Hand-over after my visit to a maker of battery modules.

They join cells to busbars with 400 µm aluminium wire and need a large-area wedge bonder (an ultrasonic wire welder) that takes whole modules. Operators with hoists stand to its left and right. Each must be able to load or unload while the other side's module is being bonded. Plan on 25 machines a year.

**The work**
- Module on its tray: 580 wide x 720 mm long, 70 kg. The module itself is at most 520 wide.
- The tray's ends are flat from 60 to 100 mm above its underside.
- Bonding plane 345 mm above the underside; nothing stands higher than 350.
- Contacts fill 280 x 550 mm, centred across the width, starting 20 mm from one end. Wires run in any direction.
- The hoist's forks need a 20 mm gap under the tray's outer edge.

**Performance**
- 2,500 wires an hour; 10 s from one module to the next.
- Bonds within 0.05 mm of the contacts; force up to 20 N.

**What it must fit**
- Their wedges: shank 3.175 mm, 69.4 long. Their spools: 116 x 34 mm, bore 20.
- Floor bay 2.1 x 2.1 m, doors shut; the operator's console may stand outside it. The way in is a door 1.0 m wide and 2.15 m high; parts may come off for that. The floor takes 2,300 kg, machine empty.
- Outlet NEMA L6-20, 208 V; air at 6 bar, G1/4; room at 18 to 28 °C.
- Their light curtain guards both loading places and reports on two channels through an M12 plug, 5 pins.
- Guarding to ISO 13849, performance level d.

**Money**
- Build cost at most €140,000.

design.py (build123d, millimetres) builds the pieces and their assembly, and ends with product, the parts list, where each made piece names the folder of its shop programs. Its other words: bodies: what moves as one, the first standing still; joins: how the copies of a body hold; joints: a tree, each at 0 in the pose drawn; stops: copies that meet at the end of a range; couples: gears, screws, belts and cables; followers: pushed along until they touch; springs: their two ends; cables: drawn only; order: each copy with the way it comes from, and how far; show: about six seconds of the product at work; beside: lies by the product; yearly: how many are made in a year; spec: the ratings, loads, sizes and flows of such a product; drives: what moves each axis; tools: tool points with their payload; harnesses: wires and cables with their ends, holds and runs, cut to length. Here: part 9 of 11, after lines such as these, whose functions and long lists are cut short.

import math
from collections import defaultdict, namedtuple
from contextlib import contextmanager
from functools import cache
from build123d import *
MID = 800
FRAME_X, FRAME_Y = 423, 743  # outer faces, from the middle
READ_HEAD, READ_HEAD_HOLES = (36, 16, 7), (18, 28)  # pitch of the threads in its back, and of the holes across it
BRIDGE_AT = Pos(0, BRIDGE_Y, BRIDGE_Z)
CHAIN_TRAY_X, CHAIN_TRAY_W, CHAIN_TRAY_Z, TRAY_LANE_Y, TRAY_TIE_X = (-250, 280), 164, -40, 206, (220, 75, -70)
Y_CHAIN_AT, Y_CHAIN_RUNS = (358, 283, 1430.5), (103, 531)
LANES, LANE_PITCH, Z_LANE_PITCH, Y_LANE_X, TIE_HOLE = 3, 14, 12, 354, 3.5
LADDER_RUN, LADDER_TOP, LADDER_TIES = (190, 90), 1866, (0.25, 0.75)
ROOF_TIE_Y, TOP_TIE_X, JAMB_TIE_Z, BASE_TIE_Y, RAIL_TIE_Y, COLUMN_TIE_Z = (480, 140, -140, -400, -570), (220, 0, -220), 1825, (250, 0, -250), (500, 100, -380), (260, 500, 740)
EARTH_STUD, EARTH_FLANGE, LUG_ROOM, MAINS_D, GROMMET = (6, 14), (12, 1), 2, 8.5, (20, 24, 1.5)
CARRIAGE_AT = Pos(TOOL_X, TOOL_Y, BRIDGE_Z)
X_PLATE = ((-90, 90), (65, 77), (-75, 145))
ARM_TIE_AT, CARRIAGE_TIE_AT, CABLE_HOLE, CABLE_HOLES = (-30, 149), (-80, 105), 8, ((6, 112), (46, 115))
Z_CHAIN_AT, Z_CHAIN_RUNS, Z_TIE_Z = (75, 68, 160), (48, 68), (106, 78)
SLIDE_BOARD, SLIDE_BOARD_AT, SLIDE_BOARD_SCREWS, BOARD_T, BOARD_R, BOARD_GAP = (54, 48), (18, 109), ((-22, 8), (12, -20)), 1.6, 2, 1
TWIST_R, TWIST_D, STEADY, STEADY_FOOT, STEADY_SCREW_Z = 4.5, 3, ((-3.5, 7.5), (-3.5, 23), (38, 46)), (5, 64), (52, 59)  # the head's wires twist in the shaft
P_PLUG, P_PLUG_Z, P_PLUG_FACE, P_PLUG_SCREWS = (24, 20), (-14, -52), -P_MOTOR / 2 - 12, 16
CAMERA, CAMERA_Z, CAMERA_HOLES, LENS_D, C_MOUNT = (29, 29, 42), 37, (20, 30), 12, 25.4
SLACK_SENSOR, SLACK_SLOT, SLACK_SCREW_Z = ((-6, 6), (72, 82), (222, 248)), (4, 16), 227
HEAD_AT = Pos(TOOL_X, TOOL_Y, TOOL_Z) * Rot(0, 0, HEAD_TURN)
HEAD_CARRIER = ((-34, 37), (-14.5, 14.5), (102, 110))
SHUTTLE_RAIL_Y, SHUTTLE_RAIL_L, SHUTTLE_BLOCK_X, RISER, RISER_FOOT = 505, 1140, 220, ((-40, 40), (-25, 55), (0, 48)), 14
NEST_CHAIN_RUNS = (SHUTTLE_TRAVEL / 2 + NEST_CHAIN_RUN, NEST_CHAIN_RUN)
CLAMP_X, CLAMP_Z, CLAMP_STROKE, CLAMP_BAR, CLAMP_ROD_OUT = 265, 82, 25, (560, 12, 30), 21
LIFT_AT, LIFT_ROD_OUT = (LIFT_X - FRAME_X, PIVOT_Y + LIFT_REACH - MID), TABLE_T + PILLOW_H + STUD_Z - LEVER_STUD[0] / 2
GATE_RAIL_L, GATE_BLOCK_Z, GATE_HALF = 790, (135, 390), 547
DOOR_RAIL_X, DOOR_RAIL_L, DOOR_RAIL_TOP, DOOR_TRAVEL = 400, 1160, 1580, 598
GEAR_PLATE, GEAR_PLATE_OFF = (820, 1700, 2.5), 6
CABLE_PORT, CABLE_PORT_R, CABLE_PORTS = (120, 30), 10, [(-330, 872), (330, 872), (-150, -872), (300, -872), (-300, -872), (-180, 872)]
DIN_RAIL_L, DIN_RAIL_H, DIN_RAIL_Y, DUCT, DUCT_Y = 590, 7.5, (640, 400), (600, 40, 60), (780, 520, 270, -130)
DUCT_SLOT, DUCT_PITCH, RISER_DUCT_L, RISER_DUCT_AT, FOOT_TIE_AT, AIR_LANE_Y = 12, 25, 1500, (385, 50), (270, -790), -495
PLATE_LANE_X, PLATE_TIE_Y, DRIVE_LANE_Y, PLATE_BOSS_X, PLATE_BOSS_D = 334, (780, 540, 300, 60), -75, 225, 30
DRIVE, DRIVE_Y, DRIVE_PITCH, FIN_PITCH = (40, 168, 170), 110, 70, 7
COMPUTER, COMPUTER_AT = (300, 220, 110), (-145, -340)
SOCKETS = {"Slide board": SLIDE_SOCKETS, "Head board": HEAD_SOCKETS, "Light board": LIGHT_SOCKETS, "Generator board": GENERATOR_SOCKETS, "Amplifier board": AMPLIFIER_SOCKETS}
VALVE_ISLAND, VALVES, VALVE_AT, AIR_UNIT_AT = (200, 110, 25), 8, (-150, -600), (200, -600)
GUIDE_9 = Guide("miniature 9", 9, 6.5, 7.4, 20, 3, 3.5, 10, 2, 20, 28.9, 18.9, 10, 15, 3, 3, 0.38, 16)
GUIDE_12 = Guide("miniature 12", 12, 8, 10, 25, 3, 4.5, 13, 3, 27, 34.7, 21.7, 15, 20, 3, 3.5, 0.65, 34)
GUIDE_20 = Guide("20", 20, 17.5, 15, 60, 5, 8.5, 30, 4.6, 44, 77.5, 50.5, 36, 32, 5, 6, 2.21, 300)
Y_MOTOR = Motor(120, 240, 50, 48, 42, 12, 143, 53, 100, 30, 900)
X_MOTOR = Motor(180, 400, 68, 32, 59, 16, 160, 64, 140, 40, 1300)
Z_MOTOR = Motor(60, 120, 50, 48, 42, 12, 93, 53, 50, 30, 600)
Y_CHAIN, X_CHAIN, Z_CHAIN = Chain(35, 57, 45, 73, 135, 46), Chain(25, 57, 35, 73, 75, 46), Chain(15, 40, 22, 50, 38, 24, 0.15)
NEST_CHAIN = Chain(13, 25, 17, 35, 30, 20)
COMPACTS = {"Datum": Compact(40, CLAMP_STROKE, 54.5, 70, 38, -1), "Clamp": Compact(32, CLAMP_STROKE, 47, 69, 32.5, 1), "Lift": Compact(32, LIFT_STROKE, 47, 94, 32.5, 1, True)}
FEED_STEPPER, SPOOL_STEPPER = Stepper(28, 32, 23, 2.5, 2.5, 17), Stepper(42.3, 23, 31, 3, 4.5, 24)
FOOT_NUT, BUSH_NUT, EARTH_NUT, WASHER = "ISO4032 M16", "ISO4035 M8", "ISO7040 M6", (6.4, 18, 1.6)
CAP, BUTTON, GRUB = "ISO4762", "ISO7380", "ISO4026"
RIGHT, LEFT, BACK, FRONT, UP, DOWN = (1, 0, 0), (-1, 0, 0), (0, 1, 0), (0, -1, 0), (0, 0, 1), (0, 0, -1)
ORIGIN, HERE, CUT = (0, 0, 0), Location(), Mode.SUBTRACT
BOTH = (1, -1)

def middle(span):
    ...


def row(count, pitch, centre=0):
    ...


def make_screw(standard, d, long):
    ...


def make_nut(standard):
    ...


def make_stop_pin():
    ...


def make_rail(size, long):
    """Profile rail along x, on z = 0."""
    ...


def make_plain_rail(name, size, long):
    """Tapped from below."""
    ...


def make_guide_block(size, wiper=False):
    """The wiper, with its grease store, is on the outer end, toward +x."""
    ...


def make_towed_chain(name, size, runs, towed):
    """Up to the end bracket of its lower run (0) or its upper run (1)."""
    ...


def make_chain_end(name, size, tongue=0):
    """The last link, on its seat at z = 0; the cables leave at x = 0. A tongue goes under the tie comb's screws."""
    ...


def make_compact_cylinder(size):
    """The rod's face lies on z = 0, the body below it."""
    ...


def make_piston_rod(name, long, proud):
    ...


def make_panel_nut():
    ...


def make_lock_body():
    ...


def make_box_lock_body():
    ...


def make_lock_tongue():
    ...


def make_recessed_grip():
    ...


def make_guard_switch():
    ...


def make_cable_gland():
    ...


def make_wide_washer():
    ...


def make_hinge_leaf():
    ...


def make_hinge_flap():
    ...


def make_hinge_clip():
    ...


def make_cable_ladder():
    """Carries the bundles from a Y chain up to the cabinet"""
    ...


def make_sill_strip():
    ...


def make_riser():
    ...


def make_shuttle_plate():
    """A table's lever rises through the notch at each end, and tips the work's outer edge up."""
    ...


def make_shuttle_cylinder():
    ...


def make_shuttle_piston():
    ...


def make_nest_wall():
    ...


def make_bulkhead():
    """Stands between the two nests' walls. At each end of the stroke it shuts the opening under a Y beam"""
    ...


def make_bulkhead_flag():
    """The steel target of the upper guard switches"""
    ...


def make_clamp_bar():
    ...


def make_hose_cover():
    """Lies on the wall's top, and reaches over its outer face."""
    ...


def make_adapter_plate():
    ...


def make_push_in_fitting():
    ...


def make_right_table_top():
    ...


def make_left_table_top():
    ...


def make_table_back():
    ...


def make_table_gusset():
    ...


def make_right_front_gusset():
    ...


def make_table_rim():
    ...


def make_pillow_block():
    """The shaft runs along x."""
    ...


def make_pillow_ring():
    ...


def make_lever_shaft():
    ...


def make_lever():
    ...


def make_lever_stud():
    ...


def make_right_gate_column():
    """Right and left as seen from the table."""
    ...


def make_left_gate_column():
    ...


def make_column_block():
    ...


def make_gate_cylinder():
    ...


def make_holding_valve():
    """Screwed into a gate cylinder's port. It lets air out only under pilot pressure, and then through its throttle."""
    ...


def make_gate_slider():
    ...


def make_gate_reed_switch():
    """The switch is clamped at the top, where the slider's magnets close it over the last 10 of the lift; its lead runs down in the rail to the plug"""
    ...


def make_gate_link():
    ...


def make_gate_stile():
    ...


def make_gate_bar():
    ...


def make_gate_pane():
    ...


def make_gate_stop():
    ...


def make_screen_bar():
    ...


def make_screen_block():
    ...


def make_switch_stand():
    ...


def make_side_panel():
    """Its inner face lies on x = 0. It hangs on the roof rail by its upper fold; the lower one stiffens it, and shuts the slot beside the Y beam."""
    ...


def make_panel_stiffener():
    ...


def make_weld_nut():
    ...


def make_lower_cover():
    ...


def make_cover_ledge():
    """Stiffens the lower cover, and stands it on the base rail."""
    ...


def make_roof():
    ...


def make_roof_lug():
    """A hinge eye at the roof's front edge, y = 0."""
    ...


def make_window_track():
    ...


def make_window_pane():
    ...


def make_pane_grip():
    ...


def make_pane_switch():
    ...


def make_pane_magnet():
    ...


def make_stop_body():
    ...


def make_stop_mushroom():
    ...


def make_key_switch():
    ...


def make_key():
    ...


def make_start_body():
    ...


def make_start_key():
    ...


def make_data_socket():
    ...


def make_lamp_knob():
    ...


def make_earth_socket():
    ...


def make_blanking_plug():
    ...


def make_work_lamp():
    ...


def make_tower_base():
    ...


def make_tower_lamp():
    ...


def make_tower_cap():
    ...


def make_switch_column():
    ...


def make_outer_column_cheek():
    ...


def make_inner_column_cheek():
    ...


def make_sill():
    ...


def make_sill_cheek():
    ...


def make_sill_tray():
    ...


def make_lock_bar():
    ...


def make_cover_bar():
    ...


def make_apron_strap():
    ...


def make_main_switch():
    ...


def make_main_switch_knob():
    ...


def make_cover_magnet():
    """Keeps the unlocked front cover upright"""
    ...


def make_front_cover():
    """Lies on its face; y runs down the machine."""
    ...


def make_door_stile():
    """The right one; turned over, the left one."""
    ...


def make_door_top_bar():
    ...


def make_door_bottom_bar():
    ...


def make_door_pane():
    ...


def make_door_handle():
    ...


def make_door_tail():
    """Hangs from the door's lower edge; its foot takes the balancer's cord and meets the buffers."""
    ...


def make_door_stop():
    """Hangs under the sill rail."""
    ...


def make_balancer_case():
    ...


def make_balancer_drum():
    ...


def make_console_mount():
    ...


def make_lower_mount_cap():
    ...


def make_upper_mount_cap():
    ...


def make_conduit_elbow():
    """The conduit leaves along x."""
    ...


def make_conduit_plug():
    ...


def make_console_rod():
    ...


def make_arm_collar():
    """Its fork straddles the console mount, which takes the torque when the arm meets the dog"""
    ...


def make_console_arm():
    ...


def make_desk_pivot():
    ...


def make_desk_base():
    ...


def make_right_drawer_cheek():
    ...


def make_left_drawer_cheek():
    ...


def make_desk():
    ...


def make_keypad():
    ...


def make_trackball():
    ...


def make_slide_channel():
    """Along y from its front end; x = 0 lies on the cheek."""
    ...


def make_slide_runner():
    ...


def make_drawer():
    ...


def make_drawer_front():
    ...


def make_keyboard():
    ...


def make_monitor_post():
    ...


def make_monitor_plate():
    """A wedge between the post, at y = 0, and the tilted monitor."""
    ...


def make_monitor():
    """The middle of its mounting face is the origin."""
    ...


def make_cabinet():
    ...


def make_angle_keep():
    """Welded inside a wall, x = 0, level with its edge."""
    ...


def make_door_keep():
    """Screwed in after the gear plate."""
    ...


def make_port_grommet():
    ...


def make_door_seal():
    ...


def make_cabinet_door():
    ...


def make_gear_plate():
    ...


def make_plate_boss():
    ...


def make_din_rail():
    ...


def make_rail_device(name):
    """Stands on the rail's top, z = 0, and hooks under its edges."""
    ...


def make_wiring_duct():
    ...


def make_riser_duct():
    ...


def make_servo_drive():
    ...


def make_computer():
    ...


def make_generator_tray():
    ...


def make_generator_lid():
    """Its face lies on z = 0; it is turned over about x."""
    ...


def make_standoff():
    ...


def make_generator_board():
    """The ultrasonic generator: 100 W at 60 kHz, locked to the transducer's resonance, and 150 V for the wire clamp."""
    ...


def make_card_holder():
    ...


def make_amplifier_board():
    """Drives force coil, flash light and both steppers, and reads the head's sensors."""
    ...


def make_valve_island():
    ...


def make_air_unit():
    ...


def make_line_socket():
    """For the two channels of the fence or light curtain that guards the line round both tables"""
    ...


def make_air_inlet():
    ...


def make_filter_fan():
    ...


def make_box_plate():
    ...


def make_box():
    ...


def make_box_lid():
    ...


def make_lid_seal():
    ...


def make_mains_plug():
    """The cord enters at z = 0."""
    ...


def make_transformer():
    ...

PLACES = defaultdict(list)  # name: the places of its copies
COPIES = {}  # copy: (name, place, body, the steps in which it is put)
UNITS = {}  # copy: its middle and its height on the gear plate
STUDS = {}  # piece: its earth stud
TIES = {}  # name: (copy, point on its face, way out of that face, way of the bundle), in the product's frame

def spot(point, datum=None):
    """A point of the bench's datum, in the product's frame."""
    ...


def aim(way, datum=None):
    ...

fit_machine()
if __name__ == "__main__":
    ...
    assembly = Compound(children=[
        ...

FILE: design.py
        *[at * make_cable_ladder() for at in PLACES["Cable ladder"]],  # Cable ladder
        *[at * make_shuttle_cylinder() for at in PLACES["Shuttle cylinder"]],  # Shuttle cylinder
        *[at * make_shuttle_piston() for at in PLACES["Shuttle piston"]],  # Shuttle piston
        *[at * make_towed_chain("Nest chain", NEST_CHAIN, NEST_CHAIN_RUNS, 1) for at in PLACES["Nest chain"]],  # Nest chain
        *[at * make_chain_end("Nest chain end", NEST_CHAIN) for at in PLACES["Nest chain end"]],  # Nest chain end
        *[at * make_shuttle_plate() for at in PLACES["Shuttle plate"]],  # Shuttle plate
        *[at * make_plain_rail("Shuttle rail", GUIDE_20, SHUTTLE_RAIL_L) for at in PLACES["Shuttle rail"]],  # Shuttle rail
        *[at * make_guide_block(GUIDE_20) for at in PLACES["Guide block 20"]],  # Guide block 20
        *[at * make_riser() for at in PLACES["Riser"]],  # Riser
        *[at * make_adapter_plate() for at in PLACES["Adapter plate"]],  # Adapter plate
        *[at * make_push_in_fitting() for at in PLACES["Push-in fitting"]],  # Push-in fitting
        *[at * make_nest_wall() for at in PLACES["Nest wall"]],  # Nest wall
        *[at * make_bulkhead() for at in PLACES["Bulkhead"]],  # Bulkhead
        *[at * make_bulkhead_flag() for at in PLACES["Bulkhead flag"]],  # Bulkhead flag
        *[at * make_compact_cylinder(COMPACTS["Datum"]) for at in PLACES["Datum cylinder"]],  # Datum cylinder
        *[at * make_piston_rod("Datum rod", COMPACTS["Datum"].long, CLAMP_ROD_OUT) for at in PLACES["Datum rod"]],  # Datum rod
        *[at * make_compact_cylinder(COMPACTS["Clamp"]) for at in PLACES["Clamp cylinder"]],  # Clamp cylinder
        *[at * make_piston_rod("Clamp rod", COMPACTS["Clamp"].long, CLAMP_ROD_OUT) for at in PLACES["Clamp rod"]],  # Clamp rod
        *[at * make_clamp_bar() for at in PLACES["Clamp bar"]],  # Clamp bar
        *[at * make_hose_cover() for at in PLACES["Hose cover"]],  # Hose cover
        *[at * make_window_track() for at in PLACES["Window track"]],  # Window track
        *[at * make_window_pane() for at in PLACES["Window pane"]],  # Window pane
        *[at * make_pane_grip() for at in PLACES["Pane grip"]],  # Pane grip
        *[at * make_pane_magnet() for at in PLACES["Pane magnet"]],  # Pane magnet
        *[at * make_pane_switch() for at in PLACES["Pane switch"]],  # Pane switch
        *[at * make_stop_body() for at in PLACES["Stop body"]],  # Stop body
        *[at * make_stop_mushroom() for at in PLACES["Stop mushroom"]],  # Stop mushroom
        *[at * make_panel_nut() for at in PLACES["Panel nut"]],  # Panel nut
        *[at * make_key_switch() for at in PLACES["Key switch"]],  # Key switch
        *[at * make_key() for at in PLACES["Key"]],  # Key
        *[at * make_start_body() for at in PLACES["Start body"]],  # Start body
        *[at * make_start_key() for at in PLACES["Start key"]],  # Start key
        *[at * make_data_socket() for at in PLACES["Data socket"]],  # Data socket
        *[at * make_lamp_knob() for at in PLACES["Lamp knob"]],  # Lamp knob
        *[at * make_nut(BUSH_NUT) for at in PLACES["Bush nut"]],  # Bush nut
        *[at * make_nut(EARTH_NUT) for at in PLACES["Earth nut"]],  # Earth nut
        *[at * make_work_lamp() for at in PLACES["Work lamp"]],  # Work lamp
        *[at * make_side_panel() for at in PLACES["Side panel"]],  # Side panel
        *[at * make_panel_stiffener() for at in PLACES["Panel stiffener"]],  # Panel stiffener
        *[at * make_weld_nut() for at in PLACES["Weld nut"]],  # Weld nut
        *[at * make_recessed_grip() for at in PLACES["Recessed grip"]],  # Recessed grip
        *[at * make_lower_cover() for at in PLACES["Lower cover"]],  # Lower cover
        *[at * make_cover_ledge() for at in PLACES["Cover ledge"]],  # Cover ledge
        *[at * make_lock_body() for at in PLACES["Lock body"]],  # Lock body
        *[at * make_box_lock_body() for at in PLACES["Box lock body"]],  # Box lock body
        *[at * make_lock_tongue() for at in PLACES["Lock tongue"]],  # Lock tongue
        *[at * make_right_table_top() for at in PLACES["Right table top"]],  # Right table top
        *[at * make_table_back() for at in PLACES["Table back"]],  # Table back
        *[at * make_table_rim() for at in PLACES["Table rim"]],  # Table rim
        *[at * make_table_gusset() for at in PLACES["Table gusset"]],  # Table gusset
        *[at * make_right_front_gusset() for at in PLACES["Right front gusset"]],  # Right front gusset
        *[at * make_screen_bar() for at in PLACES["Screen bar"]],  # Screen bar
        *[at * make_screen_block() for at in PLACES["Screen block"]],  # Screen block
        *[at * make_pillow_block() for at in PLACES["Pillow block"]],  # Pillow block
        *[at * make_pillow_ring() for at in PLACES["Pillow ring"]],  # Pillow ring
        *[at * make_compact_cylinder(COMPACTS["Lift"]) for at in PLACES["Lift cylinder"]],  # Lift cylinder
        *[at * make_piston_rod("Lift rod", COMPACTS["Lift"].long, LIFT_ROD_OUT) for at in PLACES["Lift rod"]],  # Lift rod
        *[at * make_lever_shaft() for at in PLACES["Lever shaft"]],  # Lever shaft
        *[at * make_lever() for at in PLACES["Lever"]],  # Lever
        *[at * make_lever_stud() for at in PLACES["Lever stud"]],  # Lever stud
        *[at * make_switch_stand() for at in PLACES["Switch stand"]],  # Switch stand
        *[at * make_guard_switch() for at in PLACES["Guard switch"]],  # Guard switch
        *[at * make_gate_bar() for at in PLACES["Gate bar"]],  # Gate bar
        *[at * make_gate_pane() for at in PLACES["Gate pane"]],  # Gate pane
        *[at * make_gate_stile() for at in PLACES["Gate stile"]],  # Gate stile
        *[at * make_gate_cylinder() for at in PLACES["Gate cylinder"]],  # Gate cylinder
        *[at * make_holding_valve() for at in PLACES["Holding valve"]],  # Holding valve
        *[at * make_gate_reed_switch() for at in PLACES["Gate reed switch"]],  # Gate reed switch
        *[at * make_gate_slider() for at in PLACES["Gate slider"]],  # Gate slider
        *[at * make_gate_link() for at in PLACES["Gate link"]],  # Gate link
        *[at * make_column_block() for at in PLACES["Column block"]],  # Column block
        *[at * make_right_gate_column() for at in PLACES["Right gate column"]],  # Right gate column
        *[at * make_rail(GUIDE_12, GATE_RAIL_L) for at in PLACES["Gate rail"]],  # Gate rail
        *[at * make_left_gate_column() for at in PLACES["Left gate column"]],  # Left gate column
        *[at * make_gate_stop() for at in PLACES["Gate stop"]],  # Gate stop
        *[at * make_left_table_top() for at in PLACES["Left table top"]],  # Left table top
        *[at * make_cabinet() for at in PLACES["Cabinet"]],  # Cabinet
        *[at * make_plate_boss() for at in PLACES["Plate boss"]],  # Plate boss
        *[at * make_angle_keep() for at in PLACES["Angle keep"]],  # Angle keep
        *[at * make_cable_gland() for at in PLACES["Cable gland"]],  # Cable gland
        *[at * make_gear_plate() for at in PLACES["Gear plate"]],  # Gear plate
        *[at * make_wiring_duct() for at in PLACES["Wiring duct"]],  # Wiring duct
        *[at * make_riser_duct() for at in PLACES["Riser duct"]],  # Riser duct
        *[at * make_din_rail() for at in PLACES["DIN rail"]],  # DIN rail
        *[at * make_rail_device("Breaker") for at in PLACES["Breaker"]],  # Breaker
        *[at * make_rail_device("Contactor") for at in PLACES["Contactor"]],  # Contactor
        *[at * make_rail_device("Power supply") for at in PLACES["Power supply"]],  # Power supply
        *[at * make_rail_device("Terminals") for at in PLACES["Terminals"]],  # Terminals
        *[at * make_rail_device("Controller") for at in PLACES["Controller"]],  # Controller
        *[at * make_rail_device("Safety relay") for at in PLACES["Safety relay"]],  # Safety relay
        *[at * make_servo_drive() for at in PLACES["Servo drive"]],  # Servo drive
        *[at * make_computer() for at in PLACES["Computer"]],  # Computer
        *[at * make_generator_tray() for at in PLACES["Generator tray"]],  # Generator tray
        *[at * make_standoff() for at in PLACES["Standoff"]],  # Standoff
        *[at * make_generator_board() for at in PLACES["Generator board"]],  # Generator board
        *[at * make_generator_lid() for at in PLACES["Generator lid"]],  # Generator lid
        *[at * make_card_holder() for at in PLACES["Card holder"]],  # Card holder
        *[at * make_amplifier_board() for at in PLACES["Amplifier board"]],  # Amplifier board
        *[at * make_valve_island() for at in PLACES["Valve island"]],  # Valve island
        *[at * make_air_unit() for at in PLACES["Air unit"]],  # Air unit
        *[at * make_door_keep() for at in PLACES["Door keep"]],  # Door keep
        *[at * make_air_inlet() for at in PLACES["Air inlet"]],  # Air inlet
        *[at * make_line_socket() for at in PLACES["Line socket"]],  # Line socket
        *[at * make_cabinet_door() for at in PLACES["Cabinet door"]],  # Cabinet door
        *[at * make_door_seal() for at in PLACES["Door seal"]],  # Door seal
        *[at * make_port_grommet() for at in PLACES["Port grommet"]],  # Port grommet
        *[at * make_filter_fan() for at in PLACES["Filter fan"]],  # Filter fan
        *[at * make_hinge_leaf() for at in PLACES["Hinge leaf"]],  # Hinge leaf
        *[at * make_hinge_flap() for at in PLACES["Hinge flap"]],  # Hinge flap
        *[at * make_hinge_clip() for at in PLACES["Hinge clip"]],  # Hinge clip
        *[at * make_sill_strip() for at in PLACES["Sill strip"]],  # Sill strip
        *[at * make_door_stop() for at in PLACES["Door stop"]],  # Door stop
        *[at * make_balancer_case() for at in PLACES["Balancer case"]],  # Balancer case
        *[at * make_balancer_drum() for at in PLACES["Balancer drum"]],  # Balancer drum
        *[at * make_rail(GUIDE_9, DOOR_RAIL_L) for at in PLACES["Door rail"]],  # Door rail
        *[at * make_guide_block(GUIDE_9) for at in PLACES["Guide block 9"]],  # Guide block 9
        *[at * make_door_bottom_bar() for at in PLACES["Door bottom bar"]],  # Door bottom bar
        *[at * make_door_pane() for at in PLACES["Door pane"]],  # Door pane
        *[at * make_door_top_bar() for at in PLACES["Door top bar"]],  # Door top bar
        *[at * make_door_stile() for at in PLACES["Door stile"]],  # Door stile
        *[at * make_door_handle() for at in PLACES["Door handle"]],  # Door handle
        *[at * make_door_tail() for at in PLACES["Door tail"]],  # Door tail
        *[at * make_switch_column() for at in PLACES["Switch column"]],  # Switch column
        *[at * make_outer_column_cheek() for at in PLACES["Outer column cheek"]],  # Outer column cheek
        *[at * make_inner_column_cheek() for at in PLACES["Inner column cheek"]],  # Inner column cheek
        *[at * make_sill() for at in PLACES["Sill"]],  # Sill
        *[at * make_sill_tray() for at in PLACES["Sill tray"]],  # Sill tray
        *[at * make_sill_cheek() for at in PLACES["Sill cheek"]],  # Sill cheek
        *[at * make_apron_strap() for at in PLACES["Apron strap"]],  # Apron strap
        *[at * make_lock_bar() for at in PLACES["Lock bar"]],  # Lock bar
        *[at * make_cover_bar() for at in PLACES["Cover bar"]],  # Cover bar
        *[at * make_console_mount() for at in PLACES["Console mount"]],  # Console mount
        *[at * make_lower_mount_cap() for at in PLACES["Lower mount cap"]],  # Lower mount cap
        *[at * make_upper_mount_cap() for at in PLACES["Upper mount cap"]],  # Upper mount cap
        *[at * make_conduit_elbow() for at in PLACES["Conduit elbow"]],  # Conduit elbow
        *[at * make_stop_pin() for at in PLACES["Stop pin"]],  # Stop pin
        *[at * make_front_cover() for at in PLACES["Front cover"]],  # Front cover
        *[at * make_cover_magnet() for at in PLACES["Cover magnet"]],  # Cover magnet
        *[at * make_main_switch() for at in PLACES["Main switch"]],  # Main switch
        *[at * make_main_switch_knob() for at in PLACES["Main switch knob"]],  # Main switch knob
        *[at * make_earth_socket() for at in PLACES["Earth socket"]],  # Earth socket
        *[at * make_blanking_plug() for at in PLACES["Blanking plug"]],  # Blanking plug
        *[at * make_roof() for at in PLACES["Roof"]],  # Roof
        *[at * make_roof_lug() for at in PLACES["Roof lug"]],  # Roof lug
        *[at * make_tower_base() for at in PLACES["Tower base"]],  # Tower base
        *[at * make_tower_lamp() for at in PLACES["Green lamp"]],  # Green lamp
        *[at * make_tower_lamp() for at in PLACES["Amber lamp"]],  # Amber lamp
        *[at * make_tower_lamp() for at in PLACES["Red lamp"]],  # Red lamp
        *[at * make_tower_cap() for at in PLACES["Tower cap"]],  # Tower cap
        *[at * make_console_rod() for at in PLACES["Console rod"]],  # Console rod
        *[at * make_arm_collar() for at in PLACES["Arm collar"]],  # Arm collar
        *[at * make_console_arm() for at in PLACES["Console arm"]],  # Console arm
        *[at * make_desk() for at in PLACES["Desk"]],  # Desk
        *[at * make_monitor_post() for at in PLACES["Monitor post"]],  # Monitor post
        *[at * make_wide_washer() for at in PLACES["Wide washer"]],  # Wide washer
        *[at * make_keypad() for at in PLACES["Keypad"]],  # Keypad
        *[at * make_trackball() for at in PLACES["Trackball"]],  # Trackball
        *[at * make_right_drawer_cheek() for at in PLACES["Right drawer cheek"]],  # Right drawer cheek
        *[at * make_slide_channel() for at in PLACES["Slide channel"]],  # Slide channel
        *[at * make_slide_runner() for at in PLACES["Slide runner"]],  # Slide runner
        *[at * make_left_drawer_cheek() for at in PLACES["Left drawer cheek"]],  # Left drawer cheek
        *[at * make_drawer() for at in PLACES["Drawer"]],  # Drawer
        *[at * make_drawer_front() for at in PLACES["Drawer front"]],  # Drawer front
        *[at * make_keyboard() for at in PLACES["Keyboard"]],  # Keyboard
        *[at * make_desk_base() for at in PLACES["Desk base"]],  # Desk base
        *[at * make_conduit_plug() for at in PLACES["Conduit plug"]],  # Conduit plug
        *[at * make_desk_pivot() for at in PLACES["Desk pivot"]],  # Desk pivot
        *[at * make_monitor_plate() for at in PLACES["Monitor plate"]],  # Monitor plate
        *[at * make_monitor() for at in PLACES["Monitor"]],  # Monitor
        *[at * make_box_plate() for at in PLACES["Box plate"]],  # Box plate
        *[at * make_box() for at in PLACES["Box"]],  # Box
        *[at * make_transformer() for at in PLACES["Transformer"]],  # Transformer
        *[at * make_box_lid() for at in PLACES["Box lid"]],  # Box lid
        *[at * make_lid_seal() for at in PLACES["Lid seal"]],  # Lid seal
        *[at * make_mains_plug() for at in PLACES["Mains plug"]],  # Mains plug
        *[at * make_screw(CAP, 2, 6) for at in PLACES["Cap screw M2x6"]],  # Cap screw M2x6
        *[at * make_screw(CAP, 2, 10) for at in PLACES["Cap screw M2x10"]],  # Cap screw M2x10
        *[at * make_screw(CAP, 2, 12) for at in PLACES["Cap screw M2x12"]],  # Cap screw M2x12
        *[at * make_screw(CAP, 2, 16) for at in PLACES["Cap screw M2x16"]],  # Cap screw M2x16
        *[at * make_screw(CAP, 2, 25) for at in PLACES["Cap screw M2x25"]],  # Cap screw M2x25
        *[at * make_screw(CAP, 2.5, 5) for at in PLACES["Cap screw M2.5x5"]],  # Cap screw M2.5x5
        *[at * make_screw(CAP, 2.5, 8) for at in PLACES["Cap screw M2.5x8"]],  # Cap screw M2.5x8
        *[at * make_screw(CAP, 3, 6) for at in PLACES["Cap screw M3x6"]],  # Cap screw M3x6
        *[at * make_screw(CAP, 3, 8) for at in PLACES["Cap screw M3x8"]],  # Cap screw M3x8
        *[at * make_screw(CAP, 3, 10) for at in PLACES["Cap screw M3x10"]],  # Cap screw M3x10
        *[at * make_screw(CAP, 3, 12) for at in PLACES["Cap screw M3x12"]],  # Cap screw M3x12
        *[at * make_screw(CAP, 3, 16) for at in PLACES["Cap screw M3x16"]],  # Cap screw M3x16
        *[at * make_screw(CAP, 3, 20) for at in PLACES["Cap screw M3x20"]],  # Cap screw M3x20
        *[at * make_screw(CAP, 4, 10) for at in PLACES["Cap screw M4x10"]],  # Cap screw M4x10
        *[at * make_screw(CAP, 4, 12) for at in PLACES["Cap screw M4x12"]],  # Cap screw M4x12
        *[at * make_screw(CAP, 4, 16) for at in PLACES["Cap screw M4x16"]],  # Cap screw M4x16
        *[at * make_screw(CAP, 4, 20) for at in PLACES["Cap screw M4x20"]],  # Cap screw M4x20
        *[at * make_screw(CAP, 4, 25) for at in PLACES["Cap screw M4x25"]],  # Cap screw M4x25
        *[at * make_screw(CAP, 4, 60) for at in PLACES["Cap screw M4x60"]],  # Cap screw M4x60
        *[at * make_screw(CAP, 5, 16) for at in PLACES["Cap screw M5x16"]],  # Cap screw M5x16
        *[at * make_screw(CAP, 5, 20) for at in PLACES["Cap screw M5x20"]],  # Cap screw M5x20
        *[at * make_screw(CAP, 5, 25) for at in PLACES["Cap screw M5x25"]],  # Cap screw M5x25
        *[at * make_screw(CAP, 5, 40) for at in PLACES["Cap screw M5x40"]],  # Cap screw M5x40
        *[at * make_screw(CAP, 5, 80) for at in PLACES["Cap screw M5x80"]],  # Cap screw M5x80
        *[at * make_screw(CAP, 5, 100) for at in PLACES["Cap screw M5x100"]],  # Cap screw M5x100
        *[at * make_screw(CAP, 6, 20) for at in PLACES["Cap screw M6x20"]],  # Cap screw M6x20
        *[at * make_screw(CAP, 6, 40) for at in PLACES["Cap screw M6x40"]],  # Cap screw M6x40
        *[at * make_screw(CAP, 6, 65) for at in PLACES["Cap screw M6x65"]],  # Cap screw M6x65
        *[at * make_screw(CAP, 8, 12) for at in PLACES["Cap screw M8x12"]],  # Cap screw M8x12
        *[at * make_screw(CAP, 8, 16) for at in PLACES["Cap screw M8x16"]],  # Cap screw M8x16
        *[at * make_screw(CAP, 8, 30) for at in PLACES["Cap screw M8x30"]],  # Cap screw M8x30
        *[at * make_screw(CAP, 8, 70) for at in PLACES["Cap screw M8x70"]],  # Cap screw M8x70
        *[at * make_screw(CAP, 8, 100) for at in PLACES["Cap screw M8x100"]],  # Cap screw M8x100
        *[at * make_screw(CAP, 10, 25) for at in PLACES["Cap screw M10x25"]],  # Cap screw M10x25
        *[at * make_screw(CAP, 12, 50) for at in PLACES["Cap screw M12x50"]],  # Cap screw M12x50
        *[at * make_screw(CAP, 16, 220) for at in PLACES["Cap screw M16x220"]],  # Cap screw M16x220
        *[at * make_screw(GRUB, 2, 3) for at in PLACES["Set screw M2x3"]],  # Set screw M2x3
        *[at * make_screw(GRUB, 2.5, 3) for at in PLACES["Set screw M2.5x3"]],  # Set screw M2.5x3
        *[at * make_screw(GRUB, 2.5, 8) for at in PLACES["Set screw M2.5x8"]],  # Set screw M2.5x8
        *[at * make_screw(GRUB, 3, 4) for at in PLACES["Set screw M3x4"]],  # Set screw M3x4
        *[at * make_screw(GRUB, 4, 4) for at in PLACES["Set screw M4x4"]],  # Set screw M4x4
        *[at * make_screw(GRUB, 8, 12) for at in PLACES["Set screw M8x12"]],  # Set screw M8x12
        *[at * make_screw(BUTTON, 3, 5) for at in PLACES["Button screw M3x5"]],  # Button screw M3x5
        *[at * make_screw(BUTTON, 3, 8) for at in PLACES["Button screw M3x8"]],  # Button screw M3x8
        *[at * make_screw(BUTTON, 4, 6) for at in PLACES["Button screw M4x6"]],  # Button screw M4x6
        *[at * make_screw(BUTTON, 4, 8) for at in PLACES["Button screw M4x8"]],  # Button screw M4x8
        *[at * make_screw(BUTTON, 4, 10) for at in PLACES["Button screw M4x10"]],  # Button screw M4x10
        *[at * make_screw(BUTTON, 4, 12) for at in PLACES["Button screw M4x12"]],  # Button screw M4x12
        *[at * make_screw(BUTTON, 5, 6) for at in PLACES["Button screw M5x6"]],  # Button screw M5x6
        *[at * make_screw(BUTTON, 5, 8) for at in PLACES["Button screw M5x8"]],  # Button screw M5x8
        *[at * make_screw(BUTTON, 5, 10) for at in PLACES["Button screw M5x10"]],  # Button screw M5x10
        *[at * make_screw(BUTTON, 6, 8) for at in PLACES["Button screw M6x8"]],  # Button screw M6x8
        *[at * make_screw(BUTTON, 6, 12) for at in PLACES["Button screw M6x12"]],  # Button screw M6x12
    ])


# ---------------------------------------------------------------- Cords and harnesses

HARNESSES = []
Station = namedtuple("Station", "name at way")  # an end, a hold or, without a name, a point where the fitter leads a run
PLUG_LENGTHS = {"C13": 44, "M12": 40, "D-sub": 34, "HDMI": 30, "M8": 30, "USB-A": 24, "RJ45": 22, "ring": 11, "pluggable": 10, "Micro-Fit": 10, "ferrule": 5, "PicoBlade": 3}
CORE_COLOURS = ("white", "brown", "green", "yellow", "grey", "pink", "blue", "red", "black", "violet")  # DIN 47100
MAINS_COLOURS = {"L": "brown", "N": "blue", "PE": "green-yellow"}
DC, STATION_NETS = ["+24V", "0V"], ["+12V", "0V", "VIDEO", "VIDEO0", "BRIDGE+", "BRIDGE-", "SENSE+", "SENSE-"]
BOARD_PLUGS = {  # kind of socket: where its wires leave, from the middle of its pads, and which way
    "signal": ((0, 0, 8), UP), "piezo": ((0, 0, 11), UP), "pads": ((0, 0, -BOARD_T), DOWN), "terminal": ((0, -20, 4.5), FRONT), "small terminal": ((0, -18, 4), FRONT),
    "upright terminal": ((0, 0, 19), UP), "bus": ((0, -37, 7), FRONT), "D-sub": ((0, 0, 45), UP),
}
BUS_NETS = {"CAN.H": ("white", 0.05), "CAN.L": ("orange", 0.05), "0V": ("green", 0.05)}  # CANopen on RJ45
HEAD_NETS = {"+24V": ("red", 0.2), "0V": ("black", 0.2), "FORCE+": ("orange", 0.3), "FORCE-": ("brown", 0.3), "FLASH": ("yellow", 0.01), "HEIGHT": ("green", 0.01), "ID": ("violet", 0.01)}
PIEZO_NETS = {"SONIC+": ("white", 0.7), "SONIC-": ("grey", 0.7), "CLAMP+": ("pink", 0.1), "CLAMP-": ("blue", 0.1)}
STEPPER_COLOURS = {"A+": "white", "A-": "grey", "B+": "pink", "B-": "blue"}
FEED_NETS, SPOOL_NETS = ({f"{motor}.{phase}": (colour, 0.7) for phase, colour in STEPPER_COLOURS.items()} for motor in ("FEED", "SPOOL"))
SLACK_NETS = {"+24V": ("red", 0.02), "0V": ("black", 0.02), "SLACK": ("green", 0.01)}
HEIGHT_NETS = {"+5V": ("red", 0.02), "0V": ("black", 0.02), "HEIGHT": ("green", 0.01)}
LIGHT_NETS = {"+24V": ("red", 0.13), "LIGHT-": ("black", 0.13)}
TRUNK_NETS = {**HEAD_NETS, **FEED_NETS, "SLACK": SLACK_NETS["SLACK"]}
PINS = {  # the nets of each socket, from pin 1 on
    "Slide board": {"J1": [*TRUNK_NETS], "J2": [*PIEZO_NETS], "J3": [*HEAD_NETS], "J4": [*PIEZO_NETS], "J5": [*FEED_NETS, *SLACK_NETS]},
    "Head board": {"J1": [*HEAD_NETS], "J2": [*PIEZO_NETS], "J3": ["SONIC+", "SONIC-"], "J4": ["CLAMP+", "CLAMP-"], "J5": ["FORCE+", "FORCE-"], "J6": [*LIGHT_NETS], "J7": [*HEIGHT_NETS]},
    "Light board": {"J1": [*LIGHT_NETS]},
    "Generator board": {"J1": DC, "J2": [*PIEZO_NETS], "J3": [*BUS_NETS], "J4": ["TORQUE.1", "TORQUE.2"]},
    "Amplifier board": {"J1": DC, "J2": [*BUS_NETS], "J3": [*BUS_NETS], "J4": [*TRUNK_NETS], "J5": [*SPOOL_NETS]},
}


def via(datum, point, way):
    return Station(None, Vector(spot(point, datum)), Vector(aim(way, datum)).normalized())


def against(station):
    return station._replace(way=-station.way)


def sweep_between(a, b):
    """The even curve that a cable takes from one station to the next."""
    handle = (b.at - a.at).length / (3 * math.cos(math.radians(a.way.get_angle(b.way)) / 4) ** 2)
    return Edge.make_bezier(a.at, a.at + a.way * handle, b.at - b.way * handle, b.at)

class Loom:
    """A branched harness. Its runs go from the cabinet toward the load; d is the bundle's diameter."""

    def __init__(self, name, after, d):
        self.d, self.ends, self.nets, self.holds, self.runs, self.wires, self.cables = d, {}, {}, {}, [], [], []
        HARNESSES.append({"name": name, "after": after, "ends": self.ends, "holds": self.holds, "runs": self.runs, "wires": self.wires, "cables": self.cables})

    def end(self, name, copy, by, point, out, pins=None, nets=(), datum=None, **more):
        """point, out and the way along its pins are in the piece's coordinates, or the datum's; nets: from pin 1 on."""
        datum, out, self.nets[name] = datum or COPIES[copy][1], Vector(out).normalized(), list(nets)
        self.ends[name] = {**({"on": copy} if copy else {}), "by": by, "at": spot(point, datum), "out": aim(out, datum), **({"row": aim(pins, datum)} if pins else {}), **more}
        return via(datum, Vector(point) + out * PLUG_LENGTHS.get(by.split()[0], 0), out)._replace(name=name)

    def lug(self, piece):
        return self.end(f"{piece} earth", STUDS[piece], "ring M6", (0, 0, EARTH_FLANGE[1]), RIGHT, UP, ["PE"])

    def socket(self, board, ref):
        name, (x, y, turn, kind) = f"{board} {ref}", SOCKETS[board][ref]
        plug = via(PLACES[board][0] * Pos(x, y, BOARD_T) * Rot(0, 0, turn), *BOARD_PLUGS[kind])
        self.ends[name], self.nets[name] = {"board": f"{board}-1", "ref": ref, "out": aim(plug.way), "keyed": "by the length of its branch"}, PINS[board][ref]
        return plug._replace(name=name)

    def hold(self, name, station, **by):
        self.holds[name] = {**by, "at": spot(station.at), "along": aim(station.way)}
        return station._replace(name=name)

    def tie(self, *key, d=None, **when):
        copy, point, out, along = TIES[key if len(key) > 1 else key[0]]
        return self.hold(" ".join(map(str, key)), via(HERE, Vector(point) + Vector(out) * ((d or self.d) / 2 + 0.3), along), tie=copy, **when)

    def run(self, *stations, slack=0.01, **more):
        stations = [*stations[:-1], against(stations[-1]) if stations[-1].name in self.ends else stations[-1]]
        way, curves = [stations[0].name], []
        for a, b in zip(stations, stations[1:]):
            curves.append(sweep_between(a, b))
            if b.name:
                long = sum(curve.length for curve in curves)
                points = [[round(v, 1) for v in curve @ share] for curve in curves for share in (0.33, 0.67, 1)][:-1]
                way += [math.ceil(long * (1 + slack)), *(points if long > 1.005 * (b.at - curves[0] @ 0).length else []), b.name]
                curves = []
        self.runs.append({"via": way, **more})

    def chain(self, size, fixed, moving, centre):
        """Through a drag chain whose loop has this centre; gives the station at which the bundle comes out."""
        straight = sum((Vector(centre) - hold.at).dot(hold.way) for hold in (fixed, moving))
        self.runs.append({"via": [fixed.name, round(straight + math.pi * size.radius), moving.name], "chain": True})
        return against(moving)

    def cable(self, kind, d, a, b, nets=None):
        wires = {"cores": [[net, str(pin), str(pin), *core] for pin, (net, core) in enumerate(nets.items(), 1)]} if nets else {}
        self.cables.append({"kind": kind, "d": d, "from": a.name, "to": b.name, **wires})

    def leads(self, size, a, b, nets):
        def pin(end, net):
            board, _, ref = end.name.rpartition(" ")
            return f"{end.name}.{(PINS[board][ref] if board in PINS else [*nets]).index(net) + 1}"

        self.wires += [[net, pin(a, net), pin(b, net), f"{size} PTFE {colour}", amps] for net, (colour, amps) in nets.items()]

    def shared(self, a, b):
        """The nets that two ends have in common, each with its pin at both."""
        return [(net, pin, self.nets[b.name].index(net) + 1) for pin, net in enumerate(self.nets[a.name], 1) if net in self.nets[b.name]]

    def singles(self, mm2, amps, *ends):
        """Single wires, looped on from end to end."""
        for a, b in zip(ends, ends[1:]):
            self.wires += [[net, f"{a.name}.{m}", f"{b.name}.{n}", f"{mm2} mm2 {MAINS_COLOURS.get(net.split('.')[0], 'blue')}", amps * (net != "PE")] for net, m, n in self.shared(a, b)]

    def multicore(self, kind, d, amps, a, b):
        cores = [[net, str(m), str(n), MAINS_COLOURS.get(net.split(".")[0], CORE_COLOURS[k % len(CORE_COLOURS)]), amps * (net != "PE")] for k, (net, m, n) in enumerate(self.shared(a, b))]
        self.cables.append({"kind": f"{len(cores)}x{kind}", "d": d, "from": a.name, "to": b.name, "cores": cores})

    def console_cables(self, picture, keys, supply):
        """Each is a pair of ends."""
        self.cable("HDMI cable", 6, *picture)
        self.cable("USB cable", 4.5, *keys)
        self.multicore("0.75 flexible cable", 6, 0.2, *supply)

    def to_column(self, name, x):
        """From the cabinet's left lower port, along the base rail to the foot of the switch column."""
        ties = [self.tie(name, key) for key in ("Leg brace-1", *range(len(BASE_TIE_Y)), "Leg brace-3", "floor")]
        return [via(PLATE_AT, (x, CABLE_PORTS[3][1] + 45, 36), FRONT), via(PLATE_AT, (x, CABLE_PORTS[3][1], -10), DOWN), *ties]

    def motor_cable(self, axis, a, b, amps, colour="grey"):
        nets = {f"{axis}.U": ("red", amps), f"{axis}.V": ("white", amps), f"{axis}.W": ("black", amps), "PE": ("green-yellow", 0)}
        self.cable(f"4x0.34 screened chain cable {colour}", 4.2, a, b, nets)

    def encoder_cable(self, axis, a, b, colour="white"):
        nets = {f"{axis}.5V": ("red", 0.2), f"{axis}.0V": ("black", 0.2), f"{axis}.D+": ("blue", 0.01), f"{axis}.D-": ("white", 0.01)}
        self.cable(f"4x0.08 screened chain cable {colour}", 3.2, a, b, nets)

    def coil_lead(self, copy, motor, end, y, z):
        return self.end(copy, copy, "lead", (end * motor.coil_l / 2, y, z), (end, 0, 0))

    def reader_lead(self, number, by="lead"):
        return self.end(f"read head {number}", f"Read head-{number}", by, (READ_HEAD[0] / 2, 0, READ_HEAD[2] / 2), RIGHT, BACK)

    def threaded_first(self, end, **when):
        self.ends[end.name].update(fitted_in_place=True, **when)
        return end

    def drive_plug(self, number, encoder=False):
        name, by, z = ("encoder", "D-sub 9", 75) if encoder else ("motor", "pluggable 5.08 4", 35)
        return self.end(f"drive {number} {name}", f"Servo drive-{number}", by, (0, -DRIVE[1] / 2, z), FRONT, RIGHT)

    def valve_port(self, valve, port):
        return self.end(f"valve {valve + 1} port {2 * port + 2}", "Valve island-1", "fitting", (row(VALVES, 22)[valve], -VALVE_ISLAND[1] / 2, 9 + 10 * port), FRONT)

    def to_bridge(self, side, lane, *start, **more):
        """Up the gear plate, down the ladder and through a Y chain."""
        plate = [self.tie(f"{side} plate {k}", lane) for k in range(len(PLATE_TIE_Y))][::-1]
        ladder = [self.tie(f"{side} {name}", lane) for name in ("ladder top", "ladder 1", "ladder 0", "ladder foot", "hanger")]
        self.run(*start, *plate, via(HERE, (ladder[0].at.X, MID + FRAME_Y + 30, LADDER_TOP - 48), UP), *ladder, **more)
        return self.chain(Y_CHAIN, ladder[-1], self.tie(f"{side} saddle", lane), Y_CHAIN_AT)

    def to_carriage(self, lane, *start, **more):
        self.run(*start, self.tie("tray", lane), **more)
        return self.chain(X_CHAIN, self.tie("tray", lane), self.tie("arm comb", lane), PLACES["X chain"][0].position)

    def to_slide(self, lane, comb, d):
        """Round under the spool arm and through the Z chain, where the bundle is d across."""
        dip = via(CARRIAGE_AT, (row(LANES, -Z_LANE_PITCH, Z_CHAIN_AT[0])[lane] - 14, Z_CHAIN_AT[1] + Z_CHAIN.radius + 22, Z_TIE_Z[0] - 23), (0.55, -0.85, 0))
        self.run(comb, self.tie("arm", lane), dip, self.tie("block", lane, d=d))
        return self.chain(Z_CHAIN, self.tie("block", lane, d=d), self.tie("bracket", lane, d=d), PLACES["Z chain"][0].position)


PLATE_AT = PLACES["Gear plate"][0] * Pos(0, 0, GEAR_PLATE[2])
TOP, BOTTOM = MAINS_RISER, SIGNAL_RISER = BOTH


def duct_at(station):
    x, y, _ = spot(station.at, PLATE_AT.inverse())
    return f"Riser duct-{1 + (x > 0)}" if abs(x) > DUCT[0] / 2 else next((f"Wiring duct-{k}" for k, at in enumerate(DUCT_Y, 1) if abs(at - y) < DUCT[1] / 2), None)


class Panel(Loom):
    """A harness that starts in the gear plate's ducts, where it keeps to a lane: so far beside their middle, and so high."""

    def __init__(self, name, d, riser, lane, after="@gear plate"):
        super().__init__(name, after, d)
        self.riser, self.lane, self.drops = riser, lane, defaultdict(lambda: defaultdict(list))

    def terminal(self, unit, face, offset, nets=(), by="ferrule", z=None):
        """On the top or bottom of a unit, beside its middle; its wires drop into the next duct."""
        x, y, high = UNITS[unit]
        end = self.end(f"{unit} X{len(self.ends) + 1}", unit, by, (x + offset, y + face * high / 2, z or max(self.lane[1], 25)), (0, face, 0), RIGHT, nets, PLATE_AT, **({"pitch": 5.2} if by == "ferrule" else {}))
        return self.drop(end, unit, face, offset, z)

    def board_terminal(self, board, ref, face):
        return self.drop(self.socket(board, ref), f"{board}-1", face, SOCKETS[board][ref][0])

    def drop(self, end, unit, face, offset, z=None):
        x, y, _ = UNITS[unit]
        duct = min((at for at in DUCT_Y if face * (at - y) > 0), key=lambda at: abs(at - y))
        slot = DUCT_PITCH * ((x + offset) // DUCT_PITCH + 0.5)
        wall, over = duct - face * DUCT[1] / 2, (z or 0) > DUCT[2]  # stiff cables come in over the fingers
        entry = via(PLATE_AT, (x + offset + self.riser * 16, wall, z), (self.riser, face, 0)) if over else via(PLATE_AT, (slot, wall, self.lane[1]), (0, face, 0))
        self.drops[duct][slot + self.riser * DUCT_PITCH * (5 if over else 1)].append([end, entry])
        return end

    def in_riser(self, y, toward):
        return via(PLATE_AT, (self.riser * RISER_DUCT_AT[0] + self.lane[0], y, self.lane[1]), (0, toward, 0))

    def merge(self, station, branches):
        """Where branches meet, the bundle goes on from a breakout."""
        if len(branches) == 1:
            return [*branches[0], station]
        fork = self.hold(f"fork {len(self.holds) + 1}", station)
        for branch in branches:
            self.ducted(*branch, fork)
        return [fork]

    def ducted(self, *stations):
        first, last = (duct_at(station) for station in (stations[0], stations[-1]))
        self.run(*stations, slack=0.005, **({"in": last} if first == last else {}))

    def gather(self, toward, y):
        """Along the ducts, then up or down the riser as far as y."""
        trunk = []
        for duct in sorted(self.drops, key=lambda at: toward * at):
            bundle, along = [], (self.riser, 0, 0)
            for x in sorted(self.drops[duct], key=lambda at: self.riser * at):
                bundle = self.merge(via(PLATE_AT, (x, duct + self.lane[0], self.lane[1]), along), [*filter(None, [bundle]), *self.drops[duct][x]])
            bundle.append(via(PLATE_AT, (self.riser * (RISER_DUCT_AT[0] - DUCT[1]), duct + self.lane[0], self.lane[1]), along))
            trunk = self.merge(self.in_riser(duct + toward * DUCT[1], toward), [*filter(None, [trunk]), bundle])
        leaving = self.hold("riser", self.in_riser(y, toward))
        self.ducted(*trunk, leaving)
        return leaving


def mains(stage):
    """0: from the works; 1: behind the transformer; 2: the main switch; 3: the breaker; 4 and 5: the contactors; 6: the monitor's 2 A fuse."""
    return [f"L.{stage}", f"N.{stage}", "PE"]


def guard(name):
    return [*DC, f"{name.upper()}.1", f"{name.upper()}.2"]


def wire_y_motor(s, side):
    loom, number, drive_number = Loom(f"{side} Y motor", "@gear plate", 7.4), (3 - s) // 2, 3 - 2 * s
    plugs, first = (loom.drive_plug(drive_number), loom.drive_plug(drive_number, True)), loom.tie(f"drives {drive_number - s}", 2)
    first = against(first) if s > 0 else first
    for plug in plugs:
        loom.run(plug, first)
    saddle = loom.to_bridge(side, 2, first, via(PLATE_AT, (-s * 322, -35, 22), (-s, 1, 0)))
    motor, reader = loom.coil_lead(f"Y motor coil-{number}", Y_MOTOR, s, 0, 24), loom.reader_lead(number)
    loom.run(saddle, via(BRIDGE_AT, (s * 380, 188, -30), DOWN), motor)
    loom.run(saddle, via(BRIDGE_AT, (s * 320, 140, 32), (-s, -0.2, 0)), loom.tie(f"{side} reader", d=3.2), via(BRIDGE_AT, (s * 302, 116, -57), (s * 0.6, -0.5, -0.6)), reader)
    colour = "grey" if s > 0 else "white"
    loom.motor_cable(f"Y{number}", plugs[0], motor, 2, colour)
    loom.encoder_cable(f"Y{number}", plugs[1], reader, colour)


def wire_gantry_motors():
    loom = Loom("Gantry motors", "@gear plate", 8.8)
    plugs, row_ties = [loom.drive_plug(number) for number in (2, 3, 4)], [against(loom.tie(f"drives {k}", 1)) for k in range(4)]
    for plug, first in zip(plugs, row_ties[1:]):
        loom.run(plug, first)
    saddle = loom.to_bridge("Right", 0, *row_ties[::-1], via(PLATE_AT, (-296, -40, 16), (-1, 1, 0)))
    comb = loom.to_carriage(2, saddle, *[loom.tie("tray back", k) for k in range(len(TRAY_TIE_X))], via(BRIDGE_AT, (-112, 170, -28), FRONT))
    motors = (loom.coil_lead("X motor coil-1", X_MOTOR, -1, 0, 30),
              loom.threaded_first(loom.end("Z motor", "Z motor coil-1", "Micro-Fit 2x2", (Z_MOTOR.coil_l / 2, 16, 16), RIGHT, BACK), after="Z motor coil-1"),
              loom.end("rotary motor", "Rotary motor-1", "lead", (8, P_PLUG_FACE, P_PLUG_Z[0]), (0.45, -0.55, -0.7)))
    loom.run(comb, via(CARRIAGE_AT, (-118, 190, 140), FRONT), via(CARRIAGE_AT, (-88, 120, 150), (0.4, -1, 0)), loom.tie("carriage", d=4.2),
             via(CARRIAGE_AT, (-101, 86, 24), DOWN), motors[0])
    loom.run(loom.tie("arm", 2), via(CARRIAGE_AT, (CABLE_HOLES[0][0], X_PLATE[1][1], CABLE_HOLES[0][1]), FRONT), motors[1])
    loom.run(loom.to_slide(2, comb, 4.2), via(CARRIAGE_AT, (52, -14, 10), (-0.2, -0.4, -1)), via(CARRIAGE_AT, (45, -26, -42), DOWN), via(CARRIAGE_AT, (72, -30, -72), RIGHT), motors[2])
    for axis, plug, motor, amps, colour in zip("XZP", plugs, motors, (2, 1, 0.8), ("grey", "grey", "black")):
        loom.motor_cable(axis, plug, motor, amps, colour)


def wire_gantry_signals():
    loom = Loom("Gantry signals", "@gear plate", 8)
    plugs, row_ties = [loom.drive_plug(number, True) for number in (2, 3, 4)], [loom.tie(f"drives {k}", 0) for k in range(3, 7)]
    for plug, first in zip(plugs, row_ties):
        loom.run(plug, first)
    computer, camera = loom.end("computer", "Computer-1", "RJ45", (100, COMPUTER[1] / 2, 90), BACK), loom.end("camera", "Camera-1", "RJ45", (0, 0, CAMERA[2]), UP)
    loom.run(computer, via(PLATE_AT, (-5, -105, 72), (0.7, 0.4, -0.6)), row_ties[1])
    saddle = loom.to_bridge("Left", 1, *row_ties, via(PLATE_AT, (305, -55, 16), (1, 1, 0)), cover="ties")
    comb = loom.to_carriage(1, saddle, via(BRIDGE_AT, (-305, 166, 10), RIGHT), loom.tie("tray entry", 1), cover="ties")
    readers = (loom.reader_lead(3), loom.threaded_first(loom.reader_lead(4, "PicoBlade 4")),
               loom.end("rotary encoder", "Rotary motor-1", "lead", (10, P_PLUG_FACE, P_PLUG_Z[1] + 6), (0.45, -0.45, -0.75)))
    loom.run(loom.tie("arm", 1), via(CARRIAGE_AT, (30, 146, 122), (1, -0.2, -0.4)), readers[0])
    loom.run(loom.tie("arm", 1), via(CARRIAGE_AT, (CABLE_HOLES[1][0], X_PLATE[1][1], CABLE_HOLES[1][1]), FRONT), readers[1])
    bracket = loom.to_slide(1, comb, 6.8)
    loom.run(bracket, via(CARRIAGE_AT, (58, -8, 10), (-0.3, -0.4, -1)), via(CARRIAGE_AT, (46, -16, -56), DOWN), via(CARRIAGE_AT, (68, -20, -84), RIGHT), readers[2])
    loom.run(bracket, via(CARRIAGE_AT, (68, 6, 40), (-0.3, -1, 0)), via(CARRIAGE_AT, (62, -18, 80), UP), via(CARRIAGE_AT, (46, -4, 156), (-1, 0.6, 0)), camera)
    for axis, plug, reader, colour in zip("XZP", plugs, readers, ("white", "white", "black")):
        loom.encoder_cable(axis, plug, reader, colour)
    loom.cable("Cat6 chain cable blue", 3.4, computer, camera)


def wire_head_trunk():
    loom = Loom("Head trunk", "@gear plate", 8.2)
    head, spool = (loom.socket("Amplifier board", ref) for ref in ("J4", "J5"))
    generator = loom.socket("Generator board", "J2")
    saddle = loom.to_bridge("Left", 0, generator, via(PLATE_AT, (280, -160, 66), (0.3, 1, 0.3)), via(PLATE_AT, (296, -100, 66), (0.3, 1, -0.3)))
    for plug in (head, spool):
        loom.run(plug, via(PLATE_AT, (278, 420, 104), (1, 0.4, 0)), via(PLATE_AT, (314, 464, 56), (0.15, 0.5, -0.8)), loom.tie("Left plate 1", 0))
    comb = loom.to_carriage(0, saddle, via(BRIDGE_AT, (-300, 152, 12), RIGHT), loom.tie("tray entry", 0))
    motor = loom.end("spool motor", "Spool motor-1", "lead", (-10, 14, -SPOOL_STEPPER.long), DOWN)
    loom.run(comb, via(CARRIAGE_AT, (-90, 228, 165), UP), via(CARRIAGE_AT, (-86, 266, 198), BACK), motor)
    bracket, signals, piezo = loom.to_slide(0, comb, 7.4), loom.socket("Slide board", "J1"), loom.socket("Slide board", "J2")
    for plug, z, y in ((signals, 48, -8), (piezo, 43, -15)):
        loom.run(bracket, via(CARRIAGE_AT, (70, 12 + y / 2, z), (-1, -1, 0)), via(CARRIAGE_AT, (50, y, 76), UP), plug)
    loom.cable("12x0.08 screened chain cable white", 4.4, head, signals, TRUNK_NETS)
    loom.cable("4x0.14 screened chain cable white", 3.8, generator, piezo, PIEZO_NETS)
    loom.cable("4x0.14 chain cable white", 3.5, spool, motor, SPOOL_NETS)


def wire_feed():
    loom = Loom("Wire feed", "@wire feed", 2.6)
    plug, mast = loom.socket("Slide board", "J5"), loom.tie("mast")
    motor = loom.end("feed motor", "Feed motor-1", "lead", (0, -FEED_STEPPER.side / 2, -24), FRONT)
    sensor = loom.end("slack sensor", "Slack sensor-1", "lead", (0, SLACK_SENSOR[1][0], SLACK_SCREW_Z), FRONT)
    loom.run(plug, via(CARRIAGE_AT, (8, 6, 136), UP), via(CARRIAGE_AT, (-6, 30, 158), (-1, 0.3, 0.8)), mast, cover="sleeve")
    loom.run(mast, motor, slack=0.05)
    loom.run(mast, via(CARRIAGE_AT, (-28, 40, 210), (0.6, 0.8, 0)), via(CARRIAGE_AT, (-8, 55, 209), RIGHT), sensor, slack=0.05)
    loom.leads("AWG28", plug, motor, FEED_NETS)
    loom.leads("AWG28", plug, sensor, SLACK_NETS)


def wire_rotary_axis():
    """Loose fine wires twist along the hollow shaft, beside the feed tube."""
    loom = Loom("Rotary axis", "@head carrier", TWIST_D)
    top, foot = loom.hold("steady", via(CARRIAGE_AT, (0, TWIST_R, middle(STEADY[2])), DOWN), by="Tube steady-1"), loom.tie("carrier")
    loom.run(top, via(HEAD_AT, (0, TWIST_R, HEAD_CARRIER[2][1] + 4), DOWN), foot)
    for upper, lower, nets in (("J3", "J1", HEAD_NETS), ("J4", "J2", PIEZO_NETS)):
        a, b = loom.threaded_first(loom.socket("Slide board", upper)), loom.socket("Head board", lower)
        loom.ends[b.name]["after"] = "@bond head"
        loom.run(a, via(HERE, a.at + (0, -6, -9), DOWN), top, slack=0.05)
        loom.run(foot, via(HEAD_AT, (-22, 41, 106), LEFT), via(HERE, b.at + b.way * 7 + (0, 0, 7), DOWN), b, slack=0.05)
        loom.leads("AWG30", a, b, nets)
